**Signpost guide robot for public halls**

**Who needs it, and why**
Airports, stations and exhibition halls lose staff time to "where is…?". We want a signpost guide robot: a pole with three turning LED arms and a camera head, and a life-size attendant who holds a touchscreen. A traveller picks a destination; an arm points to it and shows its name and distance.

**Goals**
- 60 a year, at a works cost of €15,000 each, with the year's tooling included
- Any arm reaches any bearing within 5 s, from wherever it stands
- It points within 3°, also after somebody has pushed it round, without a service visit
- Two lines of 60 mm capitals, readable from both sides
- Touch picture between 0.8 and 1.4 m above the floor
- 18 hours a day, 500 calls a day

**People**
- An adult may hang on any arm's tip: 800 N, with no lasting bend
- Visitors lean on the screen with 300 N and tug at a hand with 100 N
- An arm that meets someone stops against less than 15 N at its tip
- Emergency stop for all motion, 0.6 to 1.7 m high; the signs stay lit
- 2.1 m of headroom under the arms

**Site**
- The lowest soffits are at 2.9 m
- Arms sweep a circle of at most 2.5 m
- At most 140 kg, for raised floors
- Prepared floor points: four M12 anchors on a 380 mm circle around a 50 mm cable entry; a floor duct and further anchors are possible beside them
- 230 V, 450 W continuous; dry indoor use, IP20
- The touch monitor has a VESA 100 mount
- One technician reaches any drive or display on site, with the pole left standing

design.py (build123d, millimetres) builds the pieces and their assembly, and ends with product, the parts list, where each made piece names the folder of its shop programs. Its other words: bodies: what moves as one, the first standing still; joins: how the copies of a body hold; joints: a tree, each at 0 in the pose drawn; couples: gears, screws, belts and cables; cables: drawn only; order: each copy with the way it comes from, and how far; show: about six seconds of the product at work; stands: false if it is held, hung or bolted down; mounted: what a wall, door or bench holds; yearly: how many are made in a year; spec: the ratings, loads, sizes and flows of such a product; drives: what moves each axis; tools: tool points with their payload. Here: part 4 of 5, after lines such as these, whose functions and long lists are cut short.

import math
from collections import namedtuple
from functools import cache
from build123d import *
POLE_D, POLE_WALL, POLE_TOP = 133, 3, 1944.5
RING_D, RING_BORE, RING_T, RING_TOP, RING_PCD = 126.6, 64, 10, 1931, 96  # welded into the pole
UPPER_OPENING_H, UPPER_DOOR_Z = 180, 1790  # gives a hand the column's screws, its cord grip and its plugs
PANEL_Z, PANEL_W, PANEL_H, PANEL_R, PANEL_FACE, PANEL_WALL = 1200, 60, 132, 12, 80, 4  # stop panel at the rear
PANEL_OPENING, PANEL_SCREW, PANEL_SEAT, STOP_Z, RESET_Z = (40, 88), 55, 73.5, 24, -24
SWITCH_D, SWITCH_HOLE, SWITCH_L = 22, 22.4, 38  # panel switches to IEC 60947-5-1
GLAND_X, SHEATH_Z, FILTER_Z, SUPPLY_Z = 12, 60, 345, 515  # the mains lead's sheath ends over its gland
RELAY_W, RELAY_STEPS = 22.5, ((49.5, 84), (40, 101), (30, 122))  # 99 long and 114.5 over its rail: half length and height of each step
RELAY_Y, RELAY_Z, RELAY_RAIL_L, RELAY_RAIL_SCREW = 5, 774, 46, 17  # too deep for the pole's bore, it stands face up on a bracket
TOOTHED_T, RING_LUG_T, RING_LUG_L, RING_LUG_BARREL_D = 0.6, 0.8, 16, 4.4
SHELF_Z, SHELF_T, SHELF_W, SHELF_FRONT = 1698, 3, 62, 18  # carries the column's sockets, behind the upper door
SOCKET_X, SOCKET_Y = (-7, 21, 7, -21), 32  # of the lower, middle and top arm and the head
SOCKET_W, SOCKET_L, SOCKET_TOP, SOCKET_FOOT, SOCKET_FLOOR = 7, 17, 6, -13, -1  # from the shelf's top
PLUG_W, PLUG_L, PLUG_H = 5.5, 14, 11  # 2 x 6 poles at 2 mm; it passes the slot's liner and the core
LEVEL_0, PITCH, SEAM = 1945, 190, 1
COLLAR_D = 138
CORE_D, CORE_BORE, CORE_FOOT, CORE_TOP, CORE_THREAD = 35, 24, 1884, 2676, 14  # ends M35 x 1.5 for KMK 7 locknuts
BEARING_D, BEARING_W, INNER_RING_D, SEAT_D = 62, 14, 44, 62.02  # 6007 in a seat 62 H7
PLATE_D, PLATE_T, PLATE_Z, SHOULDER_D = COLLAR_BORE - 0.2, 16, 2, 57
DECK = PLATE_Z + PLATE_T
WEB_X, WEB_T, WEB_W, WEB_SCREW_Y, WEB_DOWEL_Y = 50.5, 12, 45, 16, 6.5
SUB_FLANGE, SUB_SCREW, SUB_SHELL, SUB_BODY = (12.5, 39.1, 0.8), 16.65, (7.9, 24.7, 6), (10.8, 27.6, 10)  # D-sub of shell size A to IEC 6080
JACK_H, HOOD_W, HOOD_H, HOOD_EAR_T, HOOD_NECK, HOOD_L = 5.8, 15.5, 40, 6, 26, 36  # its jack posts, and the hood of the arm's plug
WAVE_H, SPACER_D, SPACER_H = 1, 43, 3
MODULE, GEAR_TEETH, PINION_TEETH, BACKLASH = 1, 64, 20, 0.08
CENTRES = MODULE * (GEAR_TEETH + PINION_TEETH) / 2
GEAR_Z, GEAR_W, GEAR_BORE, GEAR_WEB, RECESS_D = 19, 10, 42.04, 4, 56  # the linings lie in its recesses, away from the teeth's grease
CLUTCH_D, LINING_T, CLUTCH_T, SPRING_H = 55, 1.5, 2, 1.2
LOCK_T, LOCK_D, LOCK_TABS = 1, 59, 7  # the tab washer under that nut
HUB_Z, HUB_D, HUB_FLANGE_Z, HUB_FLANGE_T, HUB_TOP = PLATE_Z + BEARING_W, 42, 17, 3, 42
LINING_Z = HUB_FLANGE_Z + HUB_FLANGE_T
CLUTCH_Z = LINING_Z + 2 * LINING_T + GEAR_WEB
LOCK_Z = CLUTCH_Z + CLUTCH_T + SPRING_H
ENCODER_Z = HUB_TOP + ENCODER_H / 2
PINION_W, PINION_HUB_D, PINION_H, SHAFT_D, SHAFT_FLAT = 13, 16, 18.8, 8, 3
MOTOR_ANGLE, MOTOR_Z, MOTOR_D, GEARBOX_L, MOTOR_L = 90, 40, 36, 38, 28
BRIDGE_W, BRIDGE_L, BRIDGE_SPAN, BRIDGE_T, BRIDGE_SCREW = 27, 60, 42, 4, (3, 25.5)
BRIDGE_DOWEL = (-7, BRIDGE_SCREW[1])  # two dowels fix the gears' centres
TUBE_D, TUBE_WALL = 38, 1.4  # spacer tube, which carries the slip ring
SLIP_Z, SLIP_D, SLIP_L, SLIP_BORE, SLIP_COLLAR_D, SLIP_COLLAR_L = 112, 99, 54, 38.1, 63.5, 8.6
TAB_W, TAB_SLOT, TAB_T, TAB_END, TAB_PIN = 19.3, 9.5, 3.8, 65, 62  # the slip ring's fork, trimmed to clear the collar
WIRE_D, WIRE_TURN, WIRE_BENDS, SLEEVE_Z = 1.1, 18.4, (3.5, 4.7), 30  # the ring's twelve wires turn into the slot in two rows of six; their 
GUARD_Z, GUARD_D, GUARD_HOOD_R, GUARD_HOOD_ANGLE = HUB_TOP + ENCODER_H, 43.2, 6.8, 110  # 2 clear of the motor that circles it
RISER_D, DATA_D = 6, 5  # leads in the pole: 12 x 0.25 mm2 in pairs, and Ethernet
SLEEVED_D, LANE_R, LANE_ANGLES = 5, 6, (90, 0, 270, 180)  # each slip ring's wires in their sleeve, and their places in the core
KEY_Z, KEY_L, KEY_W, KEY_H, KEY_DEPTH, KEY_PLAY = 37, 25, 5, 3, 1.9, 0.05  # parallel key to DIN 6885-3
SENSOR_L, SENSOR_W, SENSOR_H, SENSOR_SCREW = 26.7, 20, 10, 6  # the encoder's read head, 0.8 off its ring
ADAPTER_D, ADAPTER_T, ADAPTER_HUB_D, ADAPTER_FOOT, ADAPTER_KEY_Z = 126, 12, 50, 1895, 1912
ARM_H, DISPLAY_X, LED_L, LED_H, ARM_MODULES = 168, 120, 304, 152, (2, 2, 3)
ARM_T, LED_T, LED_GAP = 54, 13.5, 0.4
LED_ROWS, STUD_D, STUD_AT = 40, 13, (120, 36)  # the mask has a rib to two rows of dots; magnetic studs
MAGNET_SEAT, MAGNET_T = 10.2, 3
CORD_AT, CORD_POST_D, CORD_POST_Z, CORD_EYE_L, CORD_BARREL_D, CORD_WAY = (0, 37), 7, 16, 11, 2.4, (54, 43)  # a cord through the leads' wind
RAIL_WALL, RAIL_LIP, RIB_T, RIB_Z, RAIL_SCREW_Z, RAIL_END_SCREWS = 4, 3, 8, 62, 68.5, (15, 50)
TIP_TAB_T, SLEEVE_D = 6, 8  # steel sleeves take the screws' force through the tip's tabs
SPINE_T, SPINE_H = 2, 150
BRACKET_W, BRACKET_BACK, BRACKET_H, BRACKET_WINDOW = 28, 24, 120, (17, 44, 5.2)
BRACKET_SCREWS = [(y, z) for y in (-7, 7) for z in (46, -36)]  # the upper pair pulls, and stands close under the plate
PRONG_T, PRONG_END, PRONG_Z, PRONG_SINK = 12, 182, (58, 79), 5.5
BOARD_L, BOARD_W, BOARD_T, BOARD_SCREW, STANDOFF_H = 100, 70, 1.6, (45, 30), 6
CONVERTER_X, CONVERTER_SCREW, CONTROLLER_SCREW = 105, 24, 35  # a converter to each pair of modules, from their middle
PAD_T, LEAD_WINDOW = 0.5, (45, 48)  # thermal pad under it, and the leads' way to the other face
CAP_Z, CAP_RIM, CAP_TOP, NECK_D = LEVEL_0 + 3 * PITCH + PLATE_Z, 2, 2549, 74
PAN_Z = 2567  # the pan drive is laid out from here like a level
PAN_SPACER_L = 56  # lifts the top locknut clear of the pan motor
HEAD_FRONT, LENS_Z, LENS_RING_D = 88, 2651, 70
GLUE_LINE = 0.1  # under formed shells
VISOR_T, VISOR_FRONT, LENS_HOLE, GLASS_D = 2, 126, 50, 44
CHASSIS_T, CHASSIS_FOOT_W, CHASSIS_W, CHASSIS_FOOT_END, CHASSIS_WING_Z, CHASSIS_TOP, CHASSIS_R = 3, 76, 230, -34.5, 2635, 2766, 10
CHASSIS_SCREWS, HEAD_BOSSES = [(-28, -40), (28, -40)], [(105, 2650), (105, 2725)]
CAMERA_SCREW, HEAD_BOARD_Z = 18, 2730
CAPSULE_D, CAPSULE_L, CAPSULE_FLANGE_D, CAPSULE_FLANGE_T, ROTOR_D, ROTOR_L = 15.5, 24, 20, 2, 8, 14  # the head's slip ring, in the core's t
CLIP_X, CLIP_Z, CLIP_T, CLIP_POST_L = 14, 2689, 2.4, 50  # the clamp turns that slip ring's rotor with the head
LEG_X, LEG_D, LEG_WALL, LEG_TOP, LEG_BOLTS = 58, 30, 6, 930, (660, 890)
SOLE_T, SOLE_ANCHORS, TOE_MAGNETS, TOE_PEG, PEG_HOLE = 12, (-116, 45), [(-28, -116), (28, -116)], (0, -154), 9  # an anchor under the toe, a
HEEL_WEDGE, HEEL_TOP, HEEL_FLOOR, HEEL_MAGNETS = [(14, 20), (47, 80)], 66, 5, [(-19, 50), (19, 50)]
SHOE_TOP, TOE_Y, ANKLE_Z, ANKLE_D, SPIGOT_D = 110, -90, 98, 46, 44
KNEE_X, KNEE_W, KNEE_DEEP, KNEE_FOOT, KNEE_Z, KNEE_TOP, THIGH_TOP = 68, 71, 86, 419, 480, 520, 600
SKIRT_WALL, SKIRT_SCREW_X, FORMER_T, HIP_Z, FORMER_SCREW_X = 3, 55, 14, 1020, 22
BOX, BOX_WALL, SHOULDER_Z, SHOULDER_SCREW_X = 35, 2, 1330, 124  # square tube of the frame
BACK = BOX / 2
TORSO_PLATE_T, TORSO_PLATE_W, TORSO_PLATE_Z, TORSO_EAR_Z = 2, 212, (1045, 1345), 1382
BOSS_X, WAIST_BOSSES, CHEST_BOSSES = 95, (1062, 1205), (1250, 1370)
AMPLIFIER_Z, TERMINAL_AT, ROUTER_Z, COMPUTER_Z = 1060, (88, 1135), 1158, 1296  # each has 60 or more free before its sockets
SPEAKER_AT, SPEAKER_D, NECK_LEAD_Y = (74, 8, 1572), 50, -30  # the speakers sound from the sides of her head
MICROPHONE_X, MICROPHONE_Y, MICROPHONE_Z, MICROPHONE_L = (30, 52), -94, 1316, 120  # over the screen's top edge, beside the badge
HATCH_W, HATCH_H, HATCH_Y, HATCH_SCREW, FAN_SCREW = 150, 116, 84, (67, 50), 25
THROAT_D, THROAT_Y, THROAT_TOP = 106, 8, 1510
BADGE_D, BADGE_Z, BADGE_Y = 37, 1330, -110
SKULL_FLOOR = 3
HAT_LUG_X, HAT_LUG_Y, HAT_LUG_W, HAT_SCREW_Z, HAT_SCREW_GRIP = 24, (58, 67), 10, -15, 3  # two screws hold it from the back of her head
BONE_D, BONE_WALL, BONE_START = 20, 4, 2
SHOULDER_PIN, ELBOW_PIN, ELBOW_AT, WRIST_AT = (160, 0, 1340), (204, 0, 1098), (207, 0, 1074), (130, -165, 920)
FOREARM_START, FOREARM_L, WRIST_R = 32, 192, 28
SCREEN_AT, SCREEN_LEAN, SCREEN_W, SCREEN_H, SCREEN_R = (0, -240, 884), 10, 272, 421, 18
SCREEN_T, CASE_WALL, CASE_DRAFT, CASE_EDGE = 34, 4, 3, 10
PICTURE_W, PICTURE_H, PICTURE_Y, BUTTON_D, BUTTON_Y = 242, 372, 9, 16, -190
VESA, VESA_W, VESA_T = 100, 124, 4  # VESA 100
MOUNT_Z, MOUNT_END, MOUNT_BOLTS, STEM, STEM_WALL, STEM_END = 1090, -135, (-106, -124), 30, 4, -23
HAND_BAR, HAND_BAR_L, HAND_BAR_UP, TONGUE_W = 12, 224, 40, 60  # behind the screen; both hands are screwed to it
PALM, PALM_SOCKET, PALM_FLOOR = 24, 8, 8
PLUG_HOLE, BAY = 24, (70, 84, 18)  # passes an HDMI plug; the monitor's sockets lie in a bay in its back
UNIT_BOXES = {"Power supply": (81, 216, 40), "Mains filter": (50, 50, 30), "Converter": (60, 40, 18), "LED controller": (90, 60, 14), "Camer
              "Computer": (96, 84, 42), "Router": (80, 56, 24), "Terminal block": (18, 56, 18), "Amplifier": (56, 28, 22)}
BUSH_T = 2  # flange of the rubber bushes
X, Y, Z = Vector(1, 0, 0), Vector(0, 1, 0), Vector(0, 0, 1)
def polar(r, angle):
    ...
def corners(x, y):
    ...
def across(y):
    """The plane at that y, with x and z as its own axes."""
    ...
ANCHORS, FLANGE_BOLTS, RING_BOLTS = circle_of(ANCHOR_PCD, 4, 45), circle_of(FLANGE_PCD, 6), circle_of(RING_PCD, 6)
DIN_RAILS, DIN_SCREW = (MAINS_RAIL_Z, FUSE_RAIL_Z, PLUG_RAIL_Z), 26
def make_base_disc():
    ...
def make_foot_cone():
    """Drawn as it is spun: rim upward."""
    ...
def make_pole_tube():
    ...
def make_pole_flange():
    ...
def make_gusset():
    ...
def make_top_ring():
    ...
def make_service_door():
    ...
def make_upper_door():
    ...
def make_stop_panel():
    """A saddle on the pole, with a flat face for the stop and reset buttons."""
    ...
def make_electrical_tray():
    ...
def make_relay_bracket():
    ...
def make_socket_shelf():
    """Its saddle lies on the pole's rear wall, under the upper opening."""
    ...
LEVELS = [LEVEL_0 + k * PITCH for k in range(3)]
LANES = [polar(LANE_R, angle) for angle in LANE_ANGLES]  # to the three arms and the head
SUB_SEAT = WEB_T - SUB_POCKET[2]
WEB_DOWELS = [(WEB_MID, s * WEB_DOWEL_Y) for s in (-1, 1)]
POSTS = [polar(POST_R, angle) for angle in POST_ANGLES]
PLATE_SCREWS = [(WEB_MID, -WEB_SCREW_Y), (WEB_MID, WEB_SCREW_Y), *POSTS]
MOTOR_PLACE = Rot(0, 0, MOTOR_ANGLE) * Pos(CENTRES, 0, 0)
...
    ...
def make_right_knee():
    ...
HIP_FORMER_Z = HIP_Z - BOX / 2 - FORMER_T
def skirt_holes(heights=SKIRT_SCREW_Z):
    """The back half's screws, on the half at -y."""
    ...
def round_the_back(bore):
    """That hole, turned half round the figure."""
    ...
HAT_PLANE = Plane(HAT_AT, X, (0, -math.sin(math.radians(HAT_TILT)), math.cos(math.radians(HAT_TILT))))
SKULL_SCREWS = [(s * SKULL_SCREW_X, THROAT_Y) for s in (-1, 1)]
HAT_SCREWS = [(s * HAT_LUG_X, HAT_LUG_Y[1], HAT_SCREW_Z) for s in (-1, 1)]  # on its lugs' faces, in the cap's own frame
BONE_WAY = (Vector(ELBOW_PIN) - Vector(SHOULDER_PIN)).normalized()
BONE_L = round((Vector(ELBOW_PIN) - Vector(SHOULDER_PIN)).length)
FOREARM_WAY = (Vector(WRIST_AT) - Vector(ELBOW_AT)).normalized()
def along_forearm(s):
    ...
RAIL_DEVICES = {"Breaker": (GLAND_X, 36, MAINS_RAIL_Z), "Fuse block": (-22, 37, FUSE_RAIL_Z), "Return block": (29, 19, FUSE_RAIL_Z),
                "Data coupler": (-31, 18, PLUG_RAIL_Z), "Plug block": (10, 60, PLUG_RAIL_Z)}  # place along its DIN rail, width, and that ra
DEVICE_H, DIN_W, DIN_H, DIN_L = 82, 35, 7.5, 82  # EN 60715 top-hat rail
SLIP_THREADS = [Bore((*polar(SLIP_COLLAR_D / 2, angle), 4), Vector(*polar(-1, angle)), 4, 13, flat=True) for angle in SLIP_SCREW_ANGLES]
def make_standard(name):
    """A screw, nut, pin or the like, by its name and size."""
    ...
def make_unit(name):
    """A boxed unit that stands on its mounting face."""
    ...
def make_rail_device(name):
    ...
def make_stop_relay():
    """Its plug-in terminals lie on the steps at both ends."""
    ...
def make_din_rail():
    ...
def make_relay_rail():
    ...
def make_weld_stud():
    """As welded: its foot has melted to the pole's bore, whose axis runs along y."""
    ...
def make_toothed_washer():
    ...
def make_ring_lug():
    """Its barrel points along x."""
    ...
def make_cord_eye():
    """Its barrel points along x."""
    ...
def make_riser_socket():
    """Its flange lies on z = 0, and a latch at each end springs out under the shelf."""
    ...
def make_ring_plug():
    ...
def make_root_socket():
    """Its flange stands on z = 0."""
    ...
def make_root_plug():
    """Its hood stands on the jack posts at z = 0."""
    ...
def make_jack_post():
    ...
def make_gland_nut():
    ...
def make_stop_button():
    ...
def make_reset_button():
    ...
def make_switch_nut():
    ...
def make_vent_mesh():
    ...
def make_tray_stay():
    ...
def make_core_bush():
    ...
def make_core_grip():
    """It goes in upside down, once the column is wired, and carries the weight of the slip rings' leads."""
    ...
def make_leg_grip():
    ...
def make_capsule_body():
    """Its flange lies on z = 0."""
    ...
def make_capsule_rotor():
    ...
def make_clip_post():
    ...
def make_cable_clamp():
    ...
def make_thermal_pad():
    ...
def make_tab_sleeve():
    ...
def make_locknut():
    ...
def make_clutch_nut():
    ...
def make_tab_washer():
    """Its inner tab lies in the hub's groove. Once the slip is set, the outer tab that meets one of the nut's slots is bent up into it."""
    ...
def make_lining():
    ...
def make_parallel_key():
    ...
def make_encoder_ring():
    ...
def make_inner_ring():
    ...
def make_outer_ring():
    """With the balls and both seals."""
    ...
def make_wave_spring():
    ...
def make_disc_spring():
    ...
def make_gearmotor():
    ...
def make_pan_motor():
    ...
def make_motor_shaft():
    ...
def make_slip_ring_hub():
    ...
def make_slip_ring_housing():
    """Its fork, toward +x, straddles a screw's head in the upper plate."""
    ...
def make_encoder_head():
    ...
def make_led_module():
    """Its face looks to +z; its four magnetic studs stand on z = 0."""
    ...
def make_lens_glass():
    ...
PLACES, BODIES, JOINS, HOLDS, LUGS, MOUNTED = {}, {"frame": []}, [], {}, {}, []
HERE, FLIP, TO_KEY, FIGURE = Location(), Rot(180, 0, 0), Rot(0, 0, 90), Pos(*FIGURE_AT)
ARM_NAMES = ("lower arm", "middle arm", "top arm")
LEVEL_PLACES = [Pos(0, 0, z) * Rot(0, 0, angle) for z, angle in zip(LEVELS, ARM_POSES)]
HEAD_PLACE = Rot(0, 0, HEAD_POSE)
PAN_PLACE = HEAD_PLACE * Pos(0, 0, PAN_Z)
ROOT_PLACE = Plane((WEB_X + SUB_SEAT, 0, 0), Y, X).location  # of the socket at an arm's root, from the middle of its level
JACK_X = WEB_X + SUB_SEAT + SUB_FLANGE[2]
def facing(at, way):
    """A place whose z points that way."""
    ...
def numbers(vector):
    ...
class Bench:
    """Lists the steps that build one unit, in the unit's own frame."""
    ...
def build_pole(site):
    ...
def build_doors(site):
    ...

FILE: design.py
def build_column(site):
    """All four axes are built, wired and run on a bench, and go on and off the pole as one unit."""
    column = site.aside()
    core = column.put("Core")
    column.key(ADAPTER_KEY_Z)
    adapter = column.put("Core adapter", Pos(0, 0, RING_TOP) * TO_KEY, -Z, 80)
    column.put("Locknut", Pos(0, 0, ADAPTER_FOOT) * FLIP, -Z, 20)
    column.put("Felt ring", Pos(0, 0, RING_TOP + ADAPTER_T), Z, column.off_core(RING_TOP), join=[(adapter, "glue")])
    for place, name in zip(LEVEL_PLACES, ARM_NAMES):
        build_level(column, place, name)
    build_head(column)
    column.put("Core grip", Pos(0, 0, CORE_FOOT) * FLIP, -Z, 20, join=[(core, "press")])
    site.mount("column", column, Z, 80)
    for x, y in RING_BOLTS:  # through the upper opening
        site.tuck("Cap screw M6x20", facing((x, y, RING_TOP - RING_T), -Z), [(UPPER_DOOR_Z - RING_TOP) * Z, -x / 2 * X, POLE_D * Y])
    for x in SOCKET_X:
        site.tuck("Ring plug", Pos(x, SOCKET_Y, SHELF_Z), [30 * Z, POLE_D * Y])


def build_gearing(level, name, tube):
    """The fixed gear in its clutch, and the spacer tube with the encoder's ring, in a level's frame. One key clocks them all."""
    fixed = Bench(Pos(level.frame.position))
    fixed.steps, clutch, sleeve = level.steps, fixed.aside(), fixed.aside()
    fixed.key(KEY_Z)
    clutch.put("Gear hub", TO_KEY)
    clutch.put("Lining", Pos(0, 0, LINING_Z), travel=30)
    gear = clutch.put("Fixed gear", Pos(0, 0, GEAR_Z) * Rot(level.frame.orientation), travel=30)
    for piece, z in (("Lining", CLUTCH_Z - LINING_T), ("Clutch plate", CLUTCH_Z), ("Disc spring", CLUTCH_Z + CLUTCH_T), ("Tab washer", LOCK_Z), ("Clutch nut", LOCK_Z + LOCK_T)):
        clutch.put(piece, Pos(0, 0, z) * TO_KEY, travel=30)  # the nut sets the slip on the bench, against a torque wrench, and a tab then locks it
    fixed.mount(name + " clutch", clutch, Z, level.off_core(HUB_Z))
    spacer = sleeve.put(tube, Pos(0, 0, HUB_TOP))
    sleeve.put("Encoder ring", Pos(0, 0, HUB_TOP), -Z, 20, join=[(spacer, "glue")])
    fixed.mount(name + " spacer", sleeve, Z, level.off_core(HUB_TOP))
    HOLDS[name] = {"gear": gear}
    return fixed


def build_drive(level, name, kind):
    """Motor and pinion on their bridge. The pinion is turned half a tooth into mesh."""
    drive, rotor, mesh = level.aside(MOTOR_PLACE), name + " pinion", Rot(0, 0, 180 / PINION_TEETH)
    shaft = drive.aside(mesh, rotor)
    unit = shaft.step(drive.copies(kind, [Pos(0, 0, MOTOR_Z)]) + shaft.copies(kind + " shaft", [Pos(0, 0, MOTOR_Z)]), Z, 40)
    pinion = shaft.put("Pinion", Pos(0, 0, GEAR_Z), -Z, 30)
    shaft.fasten("Set screw M3x4", [(SHAFT_FLAT + 4, 0, GEAR_Z + PINION_SCREW_Z)], X)
    bridge = drive.put("Motor bridge", Pos(0, 0, DECK))
    drive.fasten("Dowel 4x12", [(BRIDGE_DOWEL[0], s * BRIDGE_DOWEL[1], DECK + 7) for s in (-1, 1)], -Z, join=[(bridge, "press")])
    drive.mount(name + " motor", shaft, Z, 40)
    drive.fasten("Cap screw M3x8", [(*p, MOTOR_Z - BRIDGE_T) for p in MOTOR_SCREWS], -Z)
    level.mount(name + " drive", drive, Z, level.off_core(DECK))
    level.fasten("Cap screw M4x30", [(*p, MOTOR_Z) for p in BRIDGE_SCREWS], Z)
    HOLDS[name].update(unit=unit, pinion=pinion, at=numbers(drive.frame.position))


def build_level(site, place, name):
    level, top = Bench(place, name), PITCH - DECK
    level.steps = site.steps
    carrier = level.aside()
    plate = carrier.put("Carrier plate", Pos(0, 0, PLATE_Z))
    carrier.bearing(PLATE_Z, -Z, name, plate)
    web = level.aside()
    bar = web.put("Carrier web", Pos(WEB_X, 0, PITCH / 2))
    for z, way in ((DECK + 9, -Z), (top - 9, Z)):
        web.fasten("Dowel 6x16", [(*p, z) for p in WEB_DOWELS], way, join=[(bar, "press")])
    carrier.mount(name + " web", web, Z, 20)
    carrier.step(carrier.copies("Carrier post", [Pos(*p, DECK) for p in POSTS]), Z, 20)
    carrier.fasten("Cap screw M5x20", [(*p, PLATE_Z + 5.5) for p in PLATE_SCREWS], -Z)
    level.mount(name + " carrier", carrier, Z, level.off_core())
    fixed = build_gearing(level, name, "Spacer tube")
    fixed.put("Slot liner", way=Y)
    level.put("Encoder head", Pos(WEB_X, 0, ENCODER_Z), Z, level.off_core())
    level.fasten("Cap screw M3x16", [(BRACKET_X - 3.5, s * SENSOR_SCREW, ENCODER_Z) for s in (-1, 1)], X)
    build_drive(level, name, "Gearmotor")
    slip, seat = fixed.aside(), Pos(0, 0, SLIP_Z)  # its plug goes through the slot first, and its wires are drawn down the core as it sinks
    slip.step(slip.copies("Slip ring hub", [seat]) + slip.copies("Slip ring housing", [seat * Rot(place.orientation) * Rot(0, 0, 180)], name), Z, 40)
    slip.put("Lead guard", way=-Z, travel=20)
    fixed.mount(name + " slip ring", slip, Z, level.off_core(GUARD_Z))
    for b in SLIP_THREADS:
        fixed.fasten("Set screw M4x12", [Vector(b.at) + SLIP_Z * Z + b.along * ((SLIP_COLLAR_D - TUBE_D) / 2 - 12)], -b.along)
    level.put("Root socket", Pos(0, 0, PITCH / 2) * ROOT_PLACE, X, 30)  # every lead of the carrier ends in it, so none crosses the collar's way
    level.fasten("Jack post", [(JACK_X, 0, PITCH / 2 + s * SUB_SCREW) for s in (-1, 1)], X, 20)
    fixed.put("Ring spacer", Pos(0, 0, UPPER_BEARING_Z - SPACER_H), Z, level.off_core(top))
    lid = level.aside()
    upper = lid.put("Carrier plate", Pos(0, 0, PITCH - PLATE_Z) * FLIP)
    lid.fasten("Cap screw M5x8", [(-TAB_PIN, 0, top)], -Z)
    level.mount(name + " upper plate", lid, Z, level.off_core(top))
    level.fasten("Cap screw M5x20", [(*p, PITCH - PLATE_Z - 5.5) for p in PLATE_SCREWS], Z)
    level.put("Wave spring", Pos(0, 0, UPPER_BEARING_Z - WAVE_H), Z, level.off_core(top))
    level.bearing(UPPER_BEARING_Z, Z, name)
    level.put("Collar", Pos(0, 0, PITCH / 2), Z, level.off_core())
    level.fasten("Countersunk screw M3x8", [(COLLAR_D / 2, 0, PITCH / 2 + z) for z in COLLAR_SCREWS], X)
    level.put("Felt ring", Pos(0, 0, PITCH - PLATE_Z), Z, level.off_core(top), join=[(upper, "glue")])
    fixed.put("Ring spacer", Pos(0, 0, PITCH + PLATE_Z - SPACER_H), Z, level.off_core(top))


def build_head(site):
    site.put("Top cap", Pos(0, 0, CAP_Z), Z, site.off_core(CAP_Z))
    pan, head = Bench(PAN_PLACE, "head"), Bench(HEAD_PLACE, "head")
    pan.steps = head.steps = site.steps
    neck = pan.aside()
    housing = neck.put("Pan housing", Pos(0, 0, DECK))
    neck.bearing(PLATE_Z - SPACER_H - BEARING_W, -Z, "head", housing)
    neck.put("Ring spacer", Pos(0, 0, PLATE_Z - SPACER_H), body="frame")
    neck.bearing(PLATE_Z, Z, "head", housing)
    pan.mount("neck", neck, Z, pan.off_core(-PAN_H))
    fixed = build_gearing(pan, "head", "Pan spacer")
    build_drive(pan, "head", "Pan motor")
    fixed.put("Locknut", Pos(0, 0, HUB_TOP + PAN_SPACER_L), Z, 20)
    bush = site.put("Core bush", Pos(0, 0, CORE_TOP), Z, 20, join=[("Core-1", "press")])
    seat = [Pos(0, 0, CORE_TOP + BUSH_T)]
    capsule, rotor = site.step(site.copies("Capsule body", seat) + site.copies("Capsule rotor", seat, "head"), Z, CAPSULE_L + 10)
    JOINS.append([capsule, bush, "press"])
    chassis, front = head.aside(), -WEB_X - CHASSIS_T
    plate = chassis.put("Head chassis")
    chassis.put("Encoder head", Pos(0, -WEB_X, PAN_Z + ENCODER_Z) * Rot(0, 0, -90), Y, 40)
    chassis.fasten("Cap screw M3x10", [(s * SENSOR_SCREW, front, PAN_Z + ENCODER_Z) for s in (-1, 1)], -Y)
    chassis.unit("Camera", across(front).location * Pos(0, LENS_Z), CHASSIS_T)
    chassis.board(across(-WEB_X).location * Pos(0, HEAD_BOARD_Z), plate)
    chassis.put("Clip post", facing((CLIP_X, -WEB_X, CLIP_Z), Y), Y)
    chassis.fasten("Button screw M3x8", [(CLIP_X, front, CLIP_Z)], -Y)
    head.mount("head chassis", chassis, -Y, 100)
    head.fasten("Cap screw M4x10", [(*p, PAN_DECK + CHASSIS_T) for p in CHASSIS_SCREWS], Z)
    head.put("Cable clamp", Pos(0, 0, CLIP_Z), Z, 20, join=[(rotor, "clamp")])
    head.fasten("Button screw M3x8", [(CLIP_X, CLIP_POST_L - WEB_X + CLIP_T, CLIP_Z)], Y)
    face, back, lens = head.aside(Plane.XZ.location), head.aside(Plane.XZ.location), Pos(0, LENS_Z, VISOR_FRONT + 2 * GLUE_LINE)
    shell = face.put("Front head shell")
    for name in ("Left cheek", "Right cheek"):
        face.put(name, way=-Z, travel=90, join=[(shell, "glue")])
    visor = face.put("Visor", Pos(0, 0, GLUE_LINE), join=[(shell, "glue")])
    bezel = face.put("Lens ring", lens, join=[(visor, "glue")])
    face.put("Lens glass", lens, join=[(bezel, "glue")])
    head.mount("face", face, -Y, 170)
    head.fasten("Tapping screw 4.2x13", [(s * x, -WEB_X, z) for x, z in HEAD_BOSSES for s in (-1, 1)], Y, 90)
    back.steps = site.steps
    back.put("Back head shell", way=-Z, travel=100)
    for b in head_holes():
        back.fasten("Shell screw 3.5x16", [b.at], -b.along)


def build_arm(site, place, name, modules):
    arm, size, length = Bench(place * Pos(0, 0, PITCH / 2), name), "Long" if modules == max(ARM_MODULES) else "Short", modules * LED_L
    arm.steps = site.steps
    arm.put("Arm bracket", way=X, travel=30)
    arm.fasten("Cap screw M6x35", [(BRACKET_X + BRACKET_BACK, y, z) for y, z in BRACKET_SCREWS], X)
    arm.put("Root plug", ROOT_PLACE * Pos(0, 0, SUB_FLANGE[2] + JACK_H), X, 130)
    arm.fasten("Cap screw M3x10", [(JACK_X + JACK_H + HOOD_EAR_T, 0, s * SUB_SCREW) for s in (-1, 1)], X, 50)
    arm.put("Root cover", way=X, travel=140)
    frame, flat = arm.aside(Pos(DISPLAY_X, 0, 0)), across(SPINE_T / 2).location
    plate = frame.put(size + " spine", flat)
    frame.put(size + " rail", way=Z)
    frame.put(size + " rail", Pos(length, 0, 0) * Rot(0, 180, 0), -Z)
    along, both = rail_screws(modules), (-RAIL_SCREW_Z, RAIL_SCREW_Z)
    frame.fasten("Cap screw M5x10", [(x, -SPINE_T / 2, z) for x in along[2:-1] for z in both], -Y)
    frame.put("Arm tip", Pos(length + 0.1, 0, 0), X)
    for piece, out in (("Tab sleeve", 0), ("Washer M5", TIP_TAB_T), ("Cap screw M5x16", TIP_TAB_T + 1)):
        frame.fasten(piece, [(along[-1], -SPINE_T / 2 - out, z) for z in both], -Y, 40)
    frame.board(flat * Pos(LED_L / 2, 0, 0), plate)
    frame.unit("LED controller", flat * Pos(CONTROLLER_X, 0, SPINE_T), SPINE_T)
    for x in converters(modules):
        frame.put("Thermal pad", flat * Pos(x, 0, SPINE_T), -Y, 20)
        frame.unit("Converter", flat * Pos(x, 0, SPINE_T + PAD_T), SPINE_T + PAD_T)
    arm.mount(name + " frame", frame, X, 80)
    arm.fasten("Cap screw M5x16", [(x, PRONG_Y + PRONG_SINK, z) for x, z in PRONG_SCREWS], -Y)
    for side in (-1, 1):
        for k in range(modules):
            face = Plane((DISPLAY_X + (k + 0.5) * LED_L, side * SPINE_T / 2, 0), -side * X, side * Y)
            module = arm.aside(face.location)
            panel = module.put("LED module")
            magnets = module.fasten("Magnet 10x3", [(*p, MAGNET_T) for p in corners(*STUD_AT)], -Z, join=[(panel, "glue")])
            JOINS.extend([magnet, plate, "magnet"] for magnet in magnets)
            module.put("Cord eye", Plane((*CORD_AT, CORD_POST_Z), -side * X, -Z).location, -Z, 20)
            module.fasten("Button screw M3x6", [(*CORD_AT, CORD_POST_Z - RING_LUG_T)], -Z)
            arm.mount(panel.lower().replace("-", " "), module, side * Y, 40)


def build_leg(figure, side, s):
    leg, back = figure.aside(Pos(s * LEG_X, LEG_Y, 0)), Pos(0, LEG_Y, 0)
    leg.steps = figure.steps
    foot = leg.aside()  # MIG welded
    sole = foot.put("Sole plate")
    foot.put("Leg tube", join=[(sole, "weld")])
    leg.mount(side + " foot", foot, Z, 40)
    MOUNTED.append(sole)  # on two M10 anchors, which are left with the floor
    leg.put("Shoe", travel=LEG_TOP, join=[(sole, "glue")])
    for name, spots, way in (("Toe cap", TOE_MAGNETS, Z), ("Heel cap", HEEL_MAGNETS, Y)):
        cover = leg.aside()
        cap = cover.put(name)
        JOINS.extend([magnet, sole, "magnet"] for magnet in cover.fasten("Magnet 10x3", [(*p, SOLE_T + MAGNET_T) for p in spots], -Z, join=[(cap, "glue")]))
        leg.mount(f"{side} {name.lower()}", cover, way, 100)
    joint = leg.aside()
    ankle = joint.put("Ankle")
    for way in (-X, X):
        joint.put("Ankle cap", facing(way * LUG_X[1] + ANKLE_Z * Z, way), way, 20, join=[(ankle, "glue")])
    leg.mount(side + " ankle", joint, Z, LEG_TOP)
    shin = figure.put(side.title() + " shin", back, travel=LEG_TOP, join=[(ankle, "glue")])
    figure.put(side.title() + " calf cuff", back, Y, join=[(shin, "glue")])
    figure.put(side.title() + " knee", back, travel=LEG_TOP - KNEE_FOOT + 10, join=[(shin, "glue")])


def build_frame(figure):
    frame, back = figure.aside(), BACK + TORSO_PLATE_T  # MIG welded in a jig
    top = frame.put("Shoulder bar", Pos(0, 0, SHOULDER_Z))
    posts = [frame.put("Upright", Pos(s * LEG_X, 0, 0), -Z, join=[(top, "weld")]) for s in (-1, 1)]
    frame.put("Hip bar", Pos(0, 0, HIP_Z), -Y, join=[(post, "weld") for post in posts])
    bar = frame.put("Chest bar", Pos(0, 0, MOUNT_Z), -Y, join=[(post, "weld") for post in posts])
    frame.put("Screen socket", Pos(0, 0, MOUNT_Z), -Y, join=[(bar, "weld")])
    frame.put("Neck post", Pos(0, 0, SHOULDER_Z + BOX / 2), join=[(top, "weld")])
    panel = frame.aside()
    plate = panel.put("Torso plate", across(back).location)
    panel.fasten("Clinch nut M3", [(x, BACK, z) for x, z in TORSO_NUTS], -Y, join=[(plate, "press")])
    standoffs = panel.copies("Standoff M3x6", [facing((x, BACK, z), Y) for x, z in COMPUTER_POSTS])
    JOINS.extend([standoff, plate, "press"] for standoff in panel.step(standoffs, -Y, 12))
    frame.mount("torso plate", panel, Y, 60)
    JOINS.extend([plate, post, "weld"] for post in posts)
    frame.fasten("Grommet", [(x, back, z) for x, z in GROMMETS], Y, join=[(plate, "snap")])
    frame.fasten("Long grommet", [(0, back, MOUNT_Z)], Y, 50, join=[(bar, "snap")])
    for name, (x, z) in TORSO_UNITS.items():
        frame.eared(name, Plane((x, back, z), -X, Y).location)
    frame.eared("Computer", Plane((0, BACK + STANDOFF_H, COMPUTER_Z), -X, Y).location)
    frame.put("Hip former", way=-Z, travel=HIP_Z - THIGH_TOP)
    frame.fasten("Tapping screw 4.2x22", [(s * FORMER_SCREW_X, 0, HIP_FORMER_Z) for s in (-1, 1)], -Z)
    figure.mount("torso frame", frame, Z, LEG_TOP - THIGH_TOP)
    figure.fasten("Cap screw M6x8", [(s * LEG_X, BACK, z) for s in (-1, 1) for z in LEG_BOLTS], Y)


def build_screen(figure):
    screen = figure.aside(SCREEN)
    screen.put("Screen case", Rot(0, 180, 0))
    screen.step([*screen.copies("Touch monitor", [HERE]), *screen.copies("Display panel", [HERE]), *screen.copies("Home button", [Pos(0, BUTTON_Y, 0)])], Z, 50)
    mount = figure.aside()
    plate = mount.put("VESA plate", VESA_PLACE)
    mount.put("Screen stem", Pos(STEM_X, 0, MOUNT_Z), Y, join=[(plate, "weld")])
    mount.put("Hand bar", HAND_BAR_PLACE, Y, join=[(plate, "weld")])
    screen.mount("screen mount", mount, -Z, 30)
    screen.fasten("Cap screw M4x14", [(*p, -SCREEN_T - VESA_T) for p in corners(VESA / 2, VESA / 2)], -Z)
    figure.mount("screen", screen, -Y, 140)
    figure.fasten("Button screw M4x6", [(BACK, y, MOUNT_Z) for y in MOUNT_BOLTS], X, 170)

def build_limb(figure, side, s):
    limb, hand = figure.aside(), lambda v: Vector(s * v.X, v.Y, v.Z)
    down, forward, stub = hand(BONE_WAY), hand(FOREARM_WAY), BOX / 2 - BOX_WALL - 0.25
    shell = limb.put(side + " upper arm")
    shoulder = limb.put(side + " shoulder", way=-s * X, travel=70)
    limb.fasten("Insert M5x10", [(s * SHOULDER_SCREW_X, stub, SHOULDER_Z)], Y, join=[(shoulder, "press")])  # set hot
    bone = limb.put("Arm bone", facing(hand(Vector(SHOULDER_PIN)), down), down, BONE_L, join=[(shoulder, "glue")])
    elbow = limb.put(side + " elbow", way=down, join=[(bone, "glue"), (shell, "glue")])
    bone = limb.put("Arm bone", facing(hand(along_forearm(BONE_START)), forward), forward, join=[(elbow, "glue")])
    limb.put("Forearm", Plane(hand(along_forearm(FOREARM_START)), forward.cross(Vector(0, -1, 1)), forward).location, forward, BONE_L, join=[(elbow, "glue")])
    limb.put(side + " hand", way=forward, join=[(bone, "glue")])
    figure.mount(side.lower() + " limb", limb, s * X, 120)
    figure.fasten("Cap screw M5x12", [(s * SHOULDER_SCREW_X, BACK, SHOULDER_Z)], Y)
    for piece, out in (("Washer M5", 0), ("Cap screw M5x20", 1)):  # held at shoulder and hand, the arm is no cantilever
        figure.fasten(piece, [(HAND_BAR_PLACE * Pos(s * (HAND_BAR_L / 2 + PALM_FLOOR + out), 0, 0)).position], s * X, 60)


def build_figure(site):
    figure, sides = Bench(FIGURE), (-1, 1)
    figure.steps = site.steps
    build_leg(figure, "left", 1)
    build_leg(figure, "right", -1)
    figure.put("Leg grip", Pos(LEG_X, LEG_Y, LEG_TOP), Z, 20, join=[("Leg tube-1", "press")])
    hem = figure.put("Hem former", travel=LEG_TOP - THIGH_TOP + 10)
    build_frame(figure)
    figure.put("Front skirt", way=-Y, travel=150, join=[(hem, "glue"), ("Hip former-1", "glue")])
    figure.put("Back skirt", Rot(0, 0, 180), Y, 150)
    for b in map(round_the_back, skirt_holes()):
        figure.fasten("Tapping screw 3.5x16", [b.at], -b.along)
    figure.put("Neck", travel=160, join=[("Shoulder bar-1", "glue")])
    figure.put("Front waist", way=-Y, travel=170)
    front = figure.aside()
    shell = front.put("Front chest")
    front.put("Microphones", Plane((0, MICROPHONE_Y, MICROPHONE_Z), X, Y).location, Y, 30, join=[(shell, "glue")])
    collar = front.put("Shirt collar", way=-Y, travel=130, join=[(shell, "glue")])
    front.put("Badge", facing((0, BADGE_Y, BADGE_Z), -Y), -Y, 15, join=[(collar, "glue")])
    figure.mount("chest front", front, -Y, 170)
    build_screen(figure)
    build_limb(figure, "Left", 1)
    build_limb(figure, "Right", -1)
    figure.put("Back waist", way=Y, travel=120)
    back = figure.aside()
    rear = back.put("Back chest")
    back.fasten("Insert M3x6", [(x, HATCH_Y, COMPUTER_Z + z) for x, z in corners(*HATCH_SCREW)], Y, join=[(rear, "press")])  # set hot
    back.put("Collar band", way=Y, travel=100, join=[(rear, "glue")])
    figure.mount("chest back", back, Y, 120)
    figure.fasten("Tapping screw 4.2x19", [(s * BOSS_X, BACK + TORSO_PLATE_T + 7.2, z) for s in sides for z in WAIST_BOSSES + CHEST_BOSSES], Y, 100)
    hatch = figure.aside()
    hatch.put("Back hatch")
    hatch.put("Fan", across(HATCH_Y).location * Pos(0, COMPUTER_Z), -Y)
    hatch.fasten("Tapping screw 3.5x22", [(x, HATCH_Y - 15, COMPUTER_Z + z) for x, z in corners(FAN_SCREW, FAN_SCREW)[::2]], -Y)
    figure.mount("hatch", hatch, Y, 50)
    figure.fasten("Button screw M3x8", [(x, HATCH_Y + 3, COMPUTER_Z + z) for x, z in corners(*HATCH_SCREW)], Y, 25)
    head = figure.aside()
    skull = head.put("Skull")
    for name in ("Face plate", "Brow visor"):
        head.put(name, way=-Y, travel=90, join=[(skull, "glue")])
    for s in sides:
        head.tuck("Speaker", facing((s * SPEAKER_AT[0], *SPEAKER_AT[1:]), -s * X), [-s * 40 * X, 120 * Z], join=[(skull, "glue")])
    figure.mount("attendant's head", head, Z, 80)
    figure.fasten("Tapping screw 4.2x16", [(*p, THROAT_TOP + SKULL_FLOOR) for p in SKULL_SCREWS], Z, 150)
    crown = figure.aside(HAT_PLANE.location)
    crown.steps, hat = figure.steps, crown.aside()
    cap = hat.put("Cap")
    hat.fasten("Insert M3x6", HAT_SCREWS, Y, join=[(cap, "press")])  # set hot
    crown.mount("cap", hat, Z, 40)  # it comes off again, for the speakers and the head's screws
    crown.fasten("Button screw M3x8", [(x, y + HAT_SCREW_GRIP, z) for x, y, z in HAT_SCREWS], Y, 40)


SITE = Bench()
build_pole(SITE)
build_column(SITE)
build_doors(SITE)
for level_place, arm_name, module_count in zip(LEVEL_PLACES, ARM_NAMES, ARM_MODULES):
    build_arm(SITE, level_place, arm_name, module_count)
build_figure(SITE)


def placed(name, piece):
    return [place * piece for place in PLACES[name]]


def standard(name):
    return placed(name, make_standard(name))


# ================================================================ wiring
# Rail      source                          volts  amps  feeds
# mains     floor duct, breaker, filter     230    2     power supply; its earth has a stud to itself on the tray
# 24 V      power supply, fuse block        24     15    long arm (5 A) and short arms (3.4 A), fused 6.3 A each; head (0.3 A), 1 A; attendant (2.4 A), 3.15 A; 25 A at hand
# 0 V       power supply, return block      0      18    a way for each of those five, and one for the stop relay
# motor     fuse block through stop relay   24     2.9   J1.3 of each drive board, fused 3.15 A
# 5 V       a converter to two modules      5      7.6   its two LED modules, and from the second one the LED controller; it limits at 12 A, which leads of 1.5 mm2 bear
# Breaker, fuses and plugs are for the fitter, behind the screwed service door; an arm's boards are reached by pulling an LED module off its magnets and unscrewing its cord.
# Filter and supply, the pole and the service door each have an earth lead from another stud of the tray; a wire lanyard keeps the door's weight off its lead.
# The stop button opens both channels of the stop relay. That stays open until the button is twisted free and the reset button is pressed.
# The plug block has a keyed plug for each arm, the head and the attendant: 24 V, 0 V, motor rail, and RS-485 A and B, which it bridges and biases.
# The bus runs at 115 kbit/s with slow edges, so its branches of 3 m need no terminators; a switch on each drive board gives its address.
# A riser goes from each of the column's plugs to its socket behind the upper door. From there each slip ring's own wires run up the core without a joint.
# Each arm's slip ring gives four of its 2 A circuits to +24 V, four to 0 V (6 A at most), two to the motor rail and two to RS-485.
# The head's capsule slip ring gives two each to +24 V, 0 V and RS-485, one to the motor rail and four to Ethernet, so the head too turns without end.
# At an arm's root a D-sub of 26 poles passes those twelve circuits, the motor's three phases, five leads of its Hall sensors and four of the encoder.
# Each arm's gearmotor (0.9 A peak) hangs on J2 of its drive board, its Hall sensors on J3, the RS-485 bus on J4, the absolute encoder on J5,
# the converters on J6 and the LED controller on J7. The pan stepper hangs on J2 of the head's board, its encoder on J5 and the camera on J6.
# The encoders read each link against the core, past the clutch: a link that was pushed round turns back, and none needs homing.
# A link that is pushed round makes a generator of its motor (0.44 A where the clutch slips): each board burns that in a resistor at 30 V, behind a diode.
# The camera's Ethernet lead goes through the coupler on the tray to the router. The attendant's lead is a hybrid cable, made off in place at both ends.
# Her terminal block feeds computer, router, amplifier and monitor; the monitor has video and USB from the computer, which also feeds the fan.
CABLES = []


def cable(d, colour, body, frame, *points, bend=None, stuff="rubber"):
    """A run through those corners, each bent to three diameters or to that radius."""
    spots = [(frame * Pos(*p)).position for p in points]
    ways = [(b - a).normalized() for a, b in zip(spots, spots[1:])]
    through = [(body, spots[0], ways[0])]
    for corner, a, b in zip(spots[1:], ways, ways[1:]):
        reach = (bend or 3.2 * d) * math.tan(math.radians(a.get_angle(b)) / 2)
        through += [(body, corner - a * reach, a), (body, corner + b * reach, b)]
    through.append((body, spots[-1], ways[-1]))
    kept = [p for p, q in zip(through, [*through[1:], None]) if q is None or (Vector(q[1]) - p[1]).length > 0.5]
    CABLES.append({"d": d, "finish": f"{colour} {stuff}", "through": [[link, numbers(at), numbers(way)] for link, at, way in kept]})


def half_height(name):
    return UNIT_BOXES[name][1] / 2


def wire_earth():
    run = lambda *points: cable(3, "#7fbf3f", "frame", HERE, *points)
    tray, door = ({lead: end for (copy, lead), end in LUGS.items() if copy == plate} for plate in ("Electrical tray-1", "Service door-1"))
    pole, level = LUGS["Pole tube-1", "pole"], lambda end, z: (*end[:2], z)
    run((GLAND_X, 0, SHEATH_Z), (GLAND_X, 0, SHEATH_Z + 6), level(tray["mains"], 96), tray["mains"])
    run(pole, level(pole, 135), (0, -12, 135), (-6, -14, 98), level(tray["pole"], 98), tray["pole"])
    run(tray["supply"], level(tray["supply"], 196), (-30, -10, 212), (-30, -10, 285), (-GLAND_X, -10, 305), (-GLAND_X, -10, FILTER_Z - half_height("Mains filter")))
    run(tray["door"], level(tray["door"], 1080), (-18, 50, 1080), (-18, 50, 760), level(door["door"], 760), door["door"])
    cable(2, "stainless", "frame", HERE, tray["lanyard"], level(tray["lanyard"], 1068), (12, 52, 1068), (12, 52, 900), level(door["lanyard"], 900), door["lanyard"], stuff="steel")


def wire_pole():
    run, at = lambda d, colour, *points: cable(d, colour, "frame", HERE, *points), {name: x for name, (x, _, _) in RAIL_DEVICES.items()}
    (mains_low, mains_top), (low, high), (plugs_low, plugs_top) = ((z - DEVICE_H / 2, z + DEVICE_H / 2) for z in DIN_RAILS)
    outer, inner, over = (RELAY_Z + top for _, top in RELAY_STEPS)
    run(8, "black", (GLAND_X, 0, 0), (GLAND_X, 0, SHEATH_Z))
    run(6, "grey", (GLAND_X, 0, SHEATH_Z), (GLAND_X, 0, mains_low))
    run(6, "grey", (GLAND_X, -10, mains_top), (GLAND_X, -10, FILTER_Z - half_height("Mains filter")))
    run(6, "grey", (GLAND_X, -10, FILTER_Z + half_height("Mains filter")), (GLAND_X, -10, SUPPLY_Z - half_height("Power supply")))
    for colour, x in (("red", at["Fuse block"]), ("black", at["Return block"])):
        run(4, colour, (x, -8, SUPPLY_Z + half_height("Power supply")), (x, -8, low))
    for d, colour, x, y in ((3, "red", -35, 0), (2, "black", 35, 6)):
        run(d, colour, (x, 19.5, high), (x, 19.5, inner + 14), (x, y, inner + 14), (x, y, inner))
    run(6, "red", (-28, -17, high), (-28, -17, outer - 10), (-10, -17, over), (-10, -17, plugs_low))
    run(6, "black", (at["Return block"], -17, high), (at["Return block"], -17, plugs_low))
    run(3, "brown", (-45, RELAY_Y, outer), (-45, RELAY_Y, over + 10), (-2, RELAY_Y, over + 20), (-2, RELAY_Y, plugs_low))
    for d, y, z in ((5, 11, PANEL_Z + STOP_Z), (4, 3, PANEL_Z + RESET_Z)):  # four cores, and two
        run(d, "yellow", (45, y, outer), (45, y, z), (0, 20, z), (0, PANEL_FACE - SWITCH_L, z))
    rise = lambda x, socket, y: [(x, 0, plugs_top), (x, 0, 1450), (socket, y, 1620), (socket, y, SHELF_Z + SOCKET_FOOT)]
    for x, socket, y in zip((10, 34, 22, -14), SOCKET_X, (0, 0, 0, 3.5)):
        run(RISER_D, "orange", *rise(x, socket, SOCKET_Y + y))
    run(DATA_D, "blue", *rise(at["Data coupler"], SOCKET_X[-1], SOCKET_Y - 3.5))
    # The attendant's lead (24 V, RS-485, Ethernet) lies in the floor's duct
    fork = (-47, 28, outer)
    run(8, "black", (-GLAND_X, 0, 0), (-GLAND_X, 0, 66), (*fork[:2], 112), fork)
    run(5, "black", fork, (*fork[:2], over + 2), (12, 16, over + 16), (12, 16, plugs_low))
    run(DATA_D, "blue", fork, (*fork[:2], over - 6), (at["Data coupler"], 14, over + 24), (at["Data coupler"], 14, plugs_low))


def wire_core():
    run = lambda *points: cable(SLEEVED_D, "orange", "frame", HERE, *points)
    plug = SHELF_Z + SOCKET_FLOOR + PLUG_H
    feet = [[(x, SOCKET_Y, plug), (x, SOCKET_Y, plug + 30), (*lane, CORE_FOOT - 40)] for x, lane in zip(SOCKET_X, LANES)]
    for level, foot, lane in zip(LEVELS, feet, LANES):
        hub, sleeve = level + SLIP_Z, level + SLEEVE_Z
        run(*foot, *([(*lane, sleeve - 70), (*LANES[0], sleeve - 20)] if lane != LANES[0] else []), (*LANES[0], sleeve))
        for bend, y in zip(WIRE_BENDS, (LANE_R - 0.6, LANE_R + 0.6)):
            for x in ((k - 2.5) * WIRE_D for k in range(6)):
                cable(WIRE_D, "orange", "frame", HERE, (0.7 * x, y, sleeve), (x, y, hub - 15), (x, y, hub - bend), (x, WIRE_TURN + bend, hub - bend), (x, WIRE_TURN + bend, hub), bend=bend)
    run(*feet[-1], (*LANES[-1], PAN_Z), (0, 0, PAN_Z + 50), (0, 0, CORE_TOP + BUSH_T - CAPSULE_L))


def wire_arm(place, name, modules):
    run = lambda d, colour, *points: cable(d, colour, name, place * Pos(0, 0, PITCH / 2), *points)
    board, y, mid = DISPLAY_X + LED_L / 2, -STANDOFF_H - 3, PITCH / 2
    left, right = board - BOARD_L / 2 + 3, board + BOARD_L / 2 - 3
    units, controller = [DISPLAY_X + x for x in converters(modules)], DISPLAY_X + CONTROLLER_X
    (wide, tall), card = (size / 2 for size in UNIT_BOXES["Converter"][:2]), UNIT_BOXES["LED controller"][0] / 2
    top = SLIP_Z + SLIP_L - mid
    socket, plug = WEB_X + SUB_SEAT - SUB_BODY[2], JACK_X + JACK_H + HOOD_L
    from_ring = lambda angle, v: [(*polar(42, angle), top), (*polar(42, angle), top + 4.9), (*polar(52, angle), top + 4.9), (*polar(52, angle), v)]
    for d, colour, u, v, inside, outside in (  # each lead's way to the socket, and on from the plug; the slip ring's own wires lie side by side
            (1.5, "orange", 0, 8, from_ring(-42, 8), [(117, y, 12), (170, y, 17), (left + 7, y, 17)]),
            (4, "black", 0, 3, [(16.5, 35, 3), (29, 30, 3)], [(117, y, 1), (left, y, 0)]),
            (2.5, "white", 0, -2, [(16.5, 35, -3), (29, 30, -2)], [(117, y, -6), (170, y, -14), (left, y, -16)]),
            (3, "grey", 1, -6, [(37, 1, ENCODER_Z + SENSOR_H / 2 - mid)], [(117, y, -12), (170, y, -20), (205, y, -42), (board - 14, y, -42), (board - 14, y, -31)]),
            (1.5, "violet", -3, -10, from_ring(-52, -10), [(117, y - 2.5, -18), (166, y - 2.5, -24), (200, y - 2.5, -46), (board + 22, y - 2.5, -46), (board + 22, y - 2.5, -31)])):
        run(d, colour, *inside, (37, u, v), (socket, u, v))
        run(d, colour, (plug, u, v), (plug + 5, u, v), *outside)
    run(4, "red", (right, y, 12), (units[0] - wide, y, 12))
    for before, unit in zip(units, units[1:]):
        run(4, "red", (before + wide, y, 12), (unit - 195, y, 12), (unit - 165, y, 36), (unit - 24, y, 36), (unit - 24, y, tall))
    run(3, "grey", (right, y, -10), (units[0] - 48, y, -10), (units[0] - 34, y, -25), (controller - 62, y, -25), (controller - card, y, -20))
    run(4, "red", (units[1] - wide, y, 0), (controller + card, y, 0))
    back, z = ARM_T / 2 - LED_T, LEAD_WINDOW[1]
    for k, unit in enumerate(units):
        x = unit - CONVERTER_X
        out, up = SPINE_T / 2 + CORD_POST_Z - CORD_BARREL_D / 2 - 0.1, CORD_AT[1]
        cord = [(x + CORD_EYE_L, up), (x + CORD_WAY[0] - 12, up), (x + CORD_WAY[0], CORD_WAY[1])]  # from one display's eye to the window
        run(1.5, "black", *((u, -out, v) for u, v in cord), *((u, out, v) for u, v in cord[::-1]))
        run(4, "red", (unit - 12, -14, tall), (unit - 12, -14, z), (x + 40, -14, z), (x + 24, -18, z), (x + 12, -18, z))
        run(4, "red", (unit - 2, -6, tall), (unit - 2, -6, z), (x + 62, -6, z), (x + 28, 18, z), (x + 12, 18, z))
        for side in (-1, 1):
            start = controller + (-38, -28, 22)[k] + 2 * side
            way = math.copysign(1, x - start)
            cross = [(start, y, -45), (start + 12 * way, back - 5, -45)] if side > 0 else [(start, y, -z)]
            run(1.5, "light grey", (start, y, -half_height("LED controller")), *cross, (x - 8 * way, side * (back - 3), -z), (x + 4 * way, side * back, -z))


def wire_head():
    run = lambda d, colour, *points: cable(d, colour, "head", HEAD_PLACE, *points)
    y, edge, camera = -WEB_X - STANDOFF_H - 4, 3 - BOARD_L / 2, -WEB_X - CHASSIS_T - 20
    top = CORE_TOP + BUSH_T + CAPSULE_FLANGE_T + ROTOR_L
    run(2.5, "orange", (-2, 0, top), (-2, 0, 2715), (-72, -14, 2702), (-72, y - 5, 2702), (-62, y, HEAD_BOARD_Z + 17), (edge + 7, y, HEAD_BOARD_Z + 17))
    run(3, "blue", (1.8, 0, top), (1.8, 0, 2718), (76, -14, 2695), (76, camera, 2695), (60, camera, LENS_Z + 8), (25, camera, LENS_Z + 8))
    run(3, "red", (-edge - 7, y, HEAD_BOARD_Z + 12), (60, y, HEAD_BOARD_Z + 12), (56, y - 7, 2690), (48, y - 4, LENS_Z - 8), (25, y - 4, LENS_Z - 8))
    run(3, "black", (-18, CENTRES, PAN_Z + 88), (-80, 20, 2690), (-80, y - 8, 2693), (-62, y, HEAD_BOARD_Z), (edge, y, HEAD_BOARD_Z))
    run(3, "grey", (-3, -40, PAN_Z + ENCODER_Z + SENSOR_H / 2), (-3, -40, 2640), (-72, -32, 2686), (-72, y, 2686), (-14, y, 2686), (-14, y, HEAD_BOARD_Z - 31))
    run(2, "violet", (0, -2.2, top), (0, -2.2, 2708), (70, -24, 2686), (70, y, 2686), (22, y, 2686), (22, y, HEAD_BOARD_Z - 31))


def wire_figure():
    run = lambda d, colour, *points: cable(d, colour, "frame", FIGURE, *points)
    plate, sockets, amplifier = BACK + TORSO_PLATE_T, COMPUTER_Z - half_height("Computer"), AMPLIFIER_Z + half_height("Amplifier")
    y, fan_out, router = plate + 12, (LEG_X, 30, LEAD_Z), -UNIT_BOXES["Router"][0] / 2
    (block_x, block_z), (wide, tall, deep) = TERMINAL_AT, UNIT_BOXES["Terminal block"]
    run(8, "black", (LEG_X, LEG_Y, 0), (LEG_X, LEG_Y, 960), (LEG_X, -9, 1040), (LEG_X, -9, LEAD_Z), fan_out)
    run(4, "black", fan_out, (LEG_X, 52, LEAD_Z), (block_x, 52, block_z - 8), (block_x, plate + deep, block_z - 8))
    run(DATA_D, "blue", fan_out, (LEG_X, 62, LEAD_Z), (-40, 62, LEAD_Z), (-80, y, LEAD_Z), (-80, y, ROUTER_Z - 10), (router, y, ROUTER_Z - 10))
    run(3, "violet", fan_out, (LEG_X, 44, LEAD_Z), (LEG_X, 44, 1200), (34, 44, 1228), (34, 44, sockets))
    run(4, "black", (block_x - wide / 2, y, block_z + 20), (62, y, block_z + 20), (62, y, 1205), (42, y, 1232), (42, y, sockets))
    run(3, "black", (block_x - wide / 2, y - 5, block_z + 8), (50, y - 5, block_z + 8), (50, y - 5, 1208), (-78, y - 5, 1208), (-78, y - 5, ROUTER_Z + 18), (router, y - 5, ROUTER_Z + 18))
    run(3, "black", (block_x, y, block_z - tall / 2), (block_x, y, MOUNT_Z), (24, y, MOUNT_Z), (24, y, amplifier))
    run(DATA_D, "blue", (router, y + 6, ROUTER_Z + 4), (-70, y + 6, ROUTER_Z + 4), (-70, y + 6, 1205), (-38, y + 6, 1230), (-38, y + 6, sockets))
    run(3, "grey", (-24, 48, sockets), (-24, 48, 1120), (-24, y, 1092), (-24, y, amplifier))
    lean, bay = math.radians(SCREEN_LEAN), CASE_WALL - SCREEN_T + BAY[2] / 2
    for d, colour, x, z, start in ((6, "black", 0, -4, [(0, 54, sockets), (0, 54, MOUNT_Z - 4)]), (4, "grey", -4.5, 3, [(-12, 50, sockets), (-12, 50, 1140), (-4.5, 50, MOUNT_Z + 3)]),
                                   (4, "red", 4.5, 3, [(block_x, plate + deep, block_z + 14), (block_x, 53, block_z + 14), (8, 53, block_z + 14), (4.5, 53, MOUNT_Z + 3)])):  # video, touch and 24 V
        up = STEM_UP + z / math.cos(lean) - (SCREEN_T + VESA_T + bay) * math.tan(lean)
        run(d, colour, *start, *(tuple((SCREEN * Pos(*p)).position) for p in ((x, up, bay), (4 * x, BAY[1] - PLUG_HOLE / 2, bay))))
    (x, z), in_head = SPEAKER_LEAD, (0, NECK_LEAD_Y, THROAT_TOP + 20)
    run(4, "black", (-28, y + 4, AMPLIFIER_Z), (-66, y + 4, AMPLIFIER_Z), (x, y + 4, z), (x, -40, z), (-60, -40, 1180), (0, -40, 1290), (0, -40, 1370), (0, NECK_LEAD_Y, 1410), in_head)
    for s in (-1, 1):
        run(3, "black", in_head, (0, NECK_LEAD_Y, THROAT_TOP + 40), (s * 20, *SPEAKER_AT[1:]), (s * (SPEAKER_AT[0] - 22), *SPEAKER_AT[1:]))
    x, z = MICROPHONE_LEAD
    run(3, "grey", (48, y + 6, z), (x, y + 6, z), (x, -50, z), (30, -66, MICROPHONE_Z), (30, MICROPHONE_Y + 6, MICROPHONE_Z))
    for colour, z in (("red", COMPUTER_Z + 2), ("black", COMPUTER_Z - 2)):
        run(2, colour, (-48, y + 26, z), (-56, y + 26, z), (-56, HATCH_Y - 10, z), (-30, HATCH_Y - 10, z))


wire_earth()
wire_pole()
wire_core()
for level_place, arm_name, module_count in zip(LEVEL_PLACES, ARM_NAMES, ARM_MODULES):
    wire_arm(level_place, arm_name, module_count)
wire_head()
wire_figure()


if __name__ == "__main__":
    assembly = Compound(children=[
        *placed("Base disc", make_base_disc()),  # Base disc
        *placed("Electrical tray", make_electrical_tray()),  # Electrical tray
        *placed("Gland nut", make_gland_nut()),  # Gland nut
        *placed("DIN rail", make_din_rail()),  # DIN rail
        *placed("Breaker", make_rail_device("Breaker")),  # Breaker
        *placed("Relay bracket", make_relay_bracket()),  # Relay bracket
        *placed("Relay rail", make_relay_rail()),  # Relay rail
        *placed("Stop relay", make_stop_relay()),  # Stop relay
        *placed("Fuse block", make_rail_device("Fuse block")),  # Fuse block
        *placed("Return block", make_rail_device("Return block")),  # Return block
        *placed("Data coupler", make_rail_device("Data coupler")),  # Data coupler
        *placed("Plug block", make_rail_device("Plug block")),  # Plug block
        *placed("Mains filter", make_unit("Mains filter")),  # Mains filter
        *placed("Power supply", make_unit("Power supply")),  # Power supply
        *placed("Tray stay", make_tray_stay()),  # Tray stay
        *placed("Toothed washer", make_toothed_washer()),  # Toothed washer
        *placed("Ring lug", make_ring_lug()),  # Ring lug
        *placed("Lanyard eye", make_ring_lug()),  # Lanyard eye
        *placed("Pole flange", make_pole_flange()),  # Pole flange
        *placed("Pole tube", make_pole_tube()),  # Pole tube
        *placed("Gusset", make_gusset()),  # Gusset
        *placed("Top ring", make_top_ring()),  # Top ring
        *placed("Earth weld stud", make_weld_stud()),  # Earth weld stud
        *placed("Socket shelf", make_socket_shelf()),  # Socket shelf
        *placed("Riser socket", make_riser_socket()),  # Riser socket
        *placed("Ring plug", make_ring_plug()),  # Ring plug
        *placed("Foot cone", make_foot_cone()),  # Foot cone
        *placed("Service door", make_service_door()),  # Service door
        *placed("Vent mesh", make_vent_mesh()),  # Vent mesh
        *placed("Upper door", make_upper_door()),  # Upper door
        *placed("Stop panel", make_stop_panel()),  # Stop panel
        *placed("Stop button", make_stop_button()),  # Stop button
        *placed("Reset button", make_reset_button()),  # Reset button
        *placed("Switch nut", make_switch_nut()),  # Switch nut
        *placed("Core", make_core()),  # Core
        *placed("Parallel key", make_parallel_key()),  # Parallel key
        *placed("Core adapter", make_core_adapter()),  # Core adapter
        *placed("Locknut", make_locknut()),  # Locknut
        *placed("Core grip", make_core_grip()),  # Core grip
        *placed("Felt ring", make_felt_ring()),  # Felt ring
        *placed("Carrier plate", make_carrier_plate()),  # Carrier plate
        *placed("Bearing inner ring", make_inner_ring()),  # Bearing inner ring
        *placed("Bearing outer ring", make_outer_ring()),  # Bearing outer ring
        *placed("Carrier web", make_carrier_web()),  # Carrier web
        *placed("Carrier post", make_carrier_post()),  # Carrier post
        *placed("Lining", make_lining()),  # Lining
        *placed("Clutch nut", make_clutch_nut()),  # Clutch nut
        *placed("Tab washer", make_tab_washer()),  # Tab washer
        *placed("Disc spring", make_disc_spring()),  # Disc spring
        *placed("Clutch plate", make_clutch_plate()),  # Clutch plate
        *placed("Fixed gear", make_fixed_gear()),  # Fixed gear
        *placed("Gear hub", make_gear_hub()),  # Gear hub
        *placed("Spacer tube", make_spacer_tube()),  # Spacer tube
        *placed("Slot liner", make_slot_liner()),  # Slot liner
        *placed("Lead guard", make_lead_guard()),  # Lead guard
        *placed("Encoder ring", make_encoder_ring()),  # Encoder ring
        *placed("Encoder head", make_encoder_head()),  # Encoder head
        *placed("Gearmotor", make_gearmotor()),  # Gearmotor
        *placed("Gearmotor shaft", make_motor_shaft()),  # Gearmotor shaft
        *placed("Pinion", make_pinion()),  # Pinion
        *placed("Motor bridge", make_motor_bridge()),  # Motor bridge
        *placed("Slip ring hub", make_slip_ring_hub()),  # Slip ring hub
        *placed("Slip ring housing", make_slip_ring_housing()),  # Slip ring housing
        *placed("Root socket", make_root_socket()),  # Root socket
        *placed("Jack post", make_jack_post()),  # Jack post
        *placed("Root plug", make_root_plug()),  # Root plug
        *placed("Wave spring", make_wave_spring()),  # Wave spring
        *placed("Collar", make_collar()),  # Collar
        *placed("Ring spacer", make_ring_spacer()),  # Ring spacer
        *placed("Top cap", make_top_cap()),  # Top cap
        *placed("Pan housing", make_pan_housing()),  # Pan housing
        *placed("Pan spacer", make_pan_spacer()),  # Pan spacer
        *placed("Pan motor", make_pan_motor()),  # Pan motor
        *placed("Pan motor shaft", make_motor_shaft()),  # Pan motor shaft
        *placed("Core bush", make_core_bush()),  # Core bush
        *placed("Capsule body", make_capsule_body()),  # Capsule body
        *placed("Capsule rotor", make_capsule_rotor()),  # Capsule rotor
        *placed("Head chassis", make_head_chassis()),  # Head chassis
        *placed("Camera", make_unit("Camera")),  # Camera
        *placed("Drive board", make_drive_board()),  # Drive board
        *placed("Clip post", make_clip_post()),  # Clip post
        *placed("Cable clamp", make_cable_clamp()),  # Cable clamp
        *placed("Front head shell", make_front_head_shell()),  # Front head shell
        *placed("Left cheek", make_left_cheek()),  # Left cheek
        *placed("Right cheek", make_right_cheek()),  # Right cheek
        *placed("Visor", make_visor()),  # Visor
        *placed("Lens ring", make_lens_ring()),  # Lens ring
        *placed("Lens glass", make_lens_glass()),  # Lens glass
        *placed("Back head shell", make_back_head_shell()),  # Back head shell
        *placed("Arm bracket", make_arm_bracket()),  # Arm bracket
        *placed("Root cover", make_root_cover()),  # Root cover
        *placed("Short spine", make_short_spine()),  # Short spine
        *placed("Short rail", make_short_rail()),  # Short rail
        *placed("Arm tip", make_arm_tip()),  # Arm tip
        *placed("Tab sleeve", make_tab_sleeve()),  # Tab sleeve
        *placed("Thermal pad", make_thermal_pad()),  # Thermal pad
        *placed("Converter", make_unit("Converter")),  # Converter
        *placed("LED controller", make_unit("LED controller")),  # LED controller
        *placed("LED module", make_led_module()),  # LED module
        *placed("Cord eye", make_cord_eye()),  # Cord eye
        *placed("Long spine", make_long_spine()),  # Long spine
        *placed("Long rail", make_long_rail()),  # Long rail
        *placed("Sole plate", make_sole_plate()),  # Sole plate
        *placed("Leg tube", make_leg_tube()),  # Leg tube
        *placed("Shoe", make_shoe()),  # Shoe
        *placed("Toe cap", make_toe_cap()),  # Toe cap
        *placed("Heel cap", make_heel_cap()),  # Heel cap
        *placed("Ankle", make_ankle()),  # Ankle
        *placed("Ankle cap", make_ankle_cap()),  # Ankle cap
        *placed("Left shin", make_left_shin()),  # Left shin
        *placed("Left calf cuff", make_left_calf_cuff()),  # Left calf cuff
        *placed("Left knee", make_left_knee()),  # Left knee
        *placed("Right shin", make_right_shin()),  # Right shin
        *placed("Right calf cuff", make_right_calf_cuff()),  # Right calf cuff
        *placed("Right knee", make_right_knee()),  # Right knee
        *placed("Leg grip", make_leg_grip()),  # Leg grip
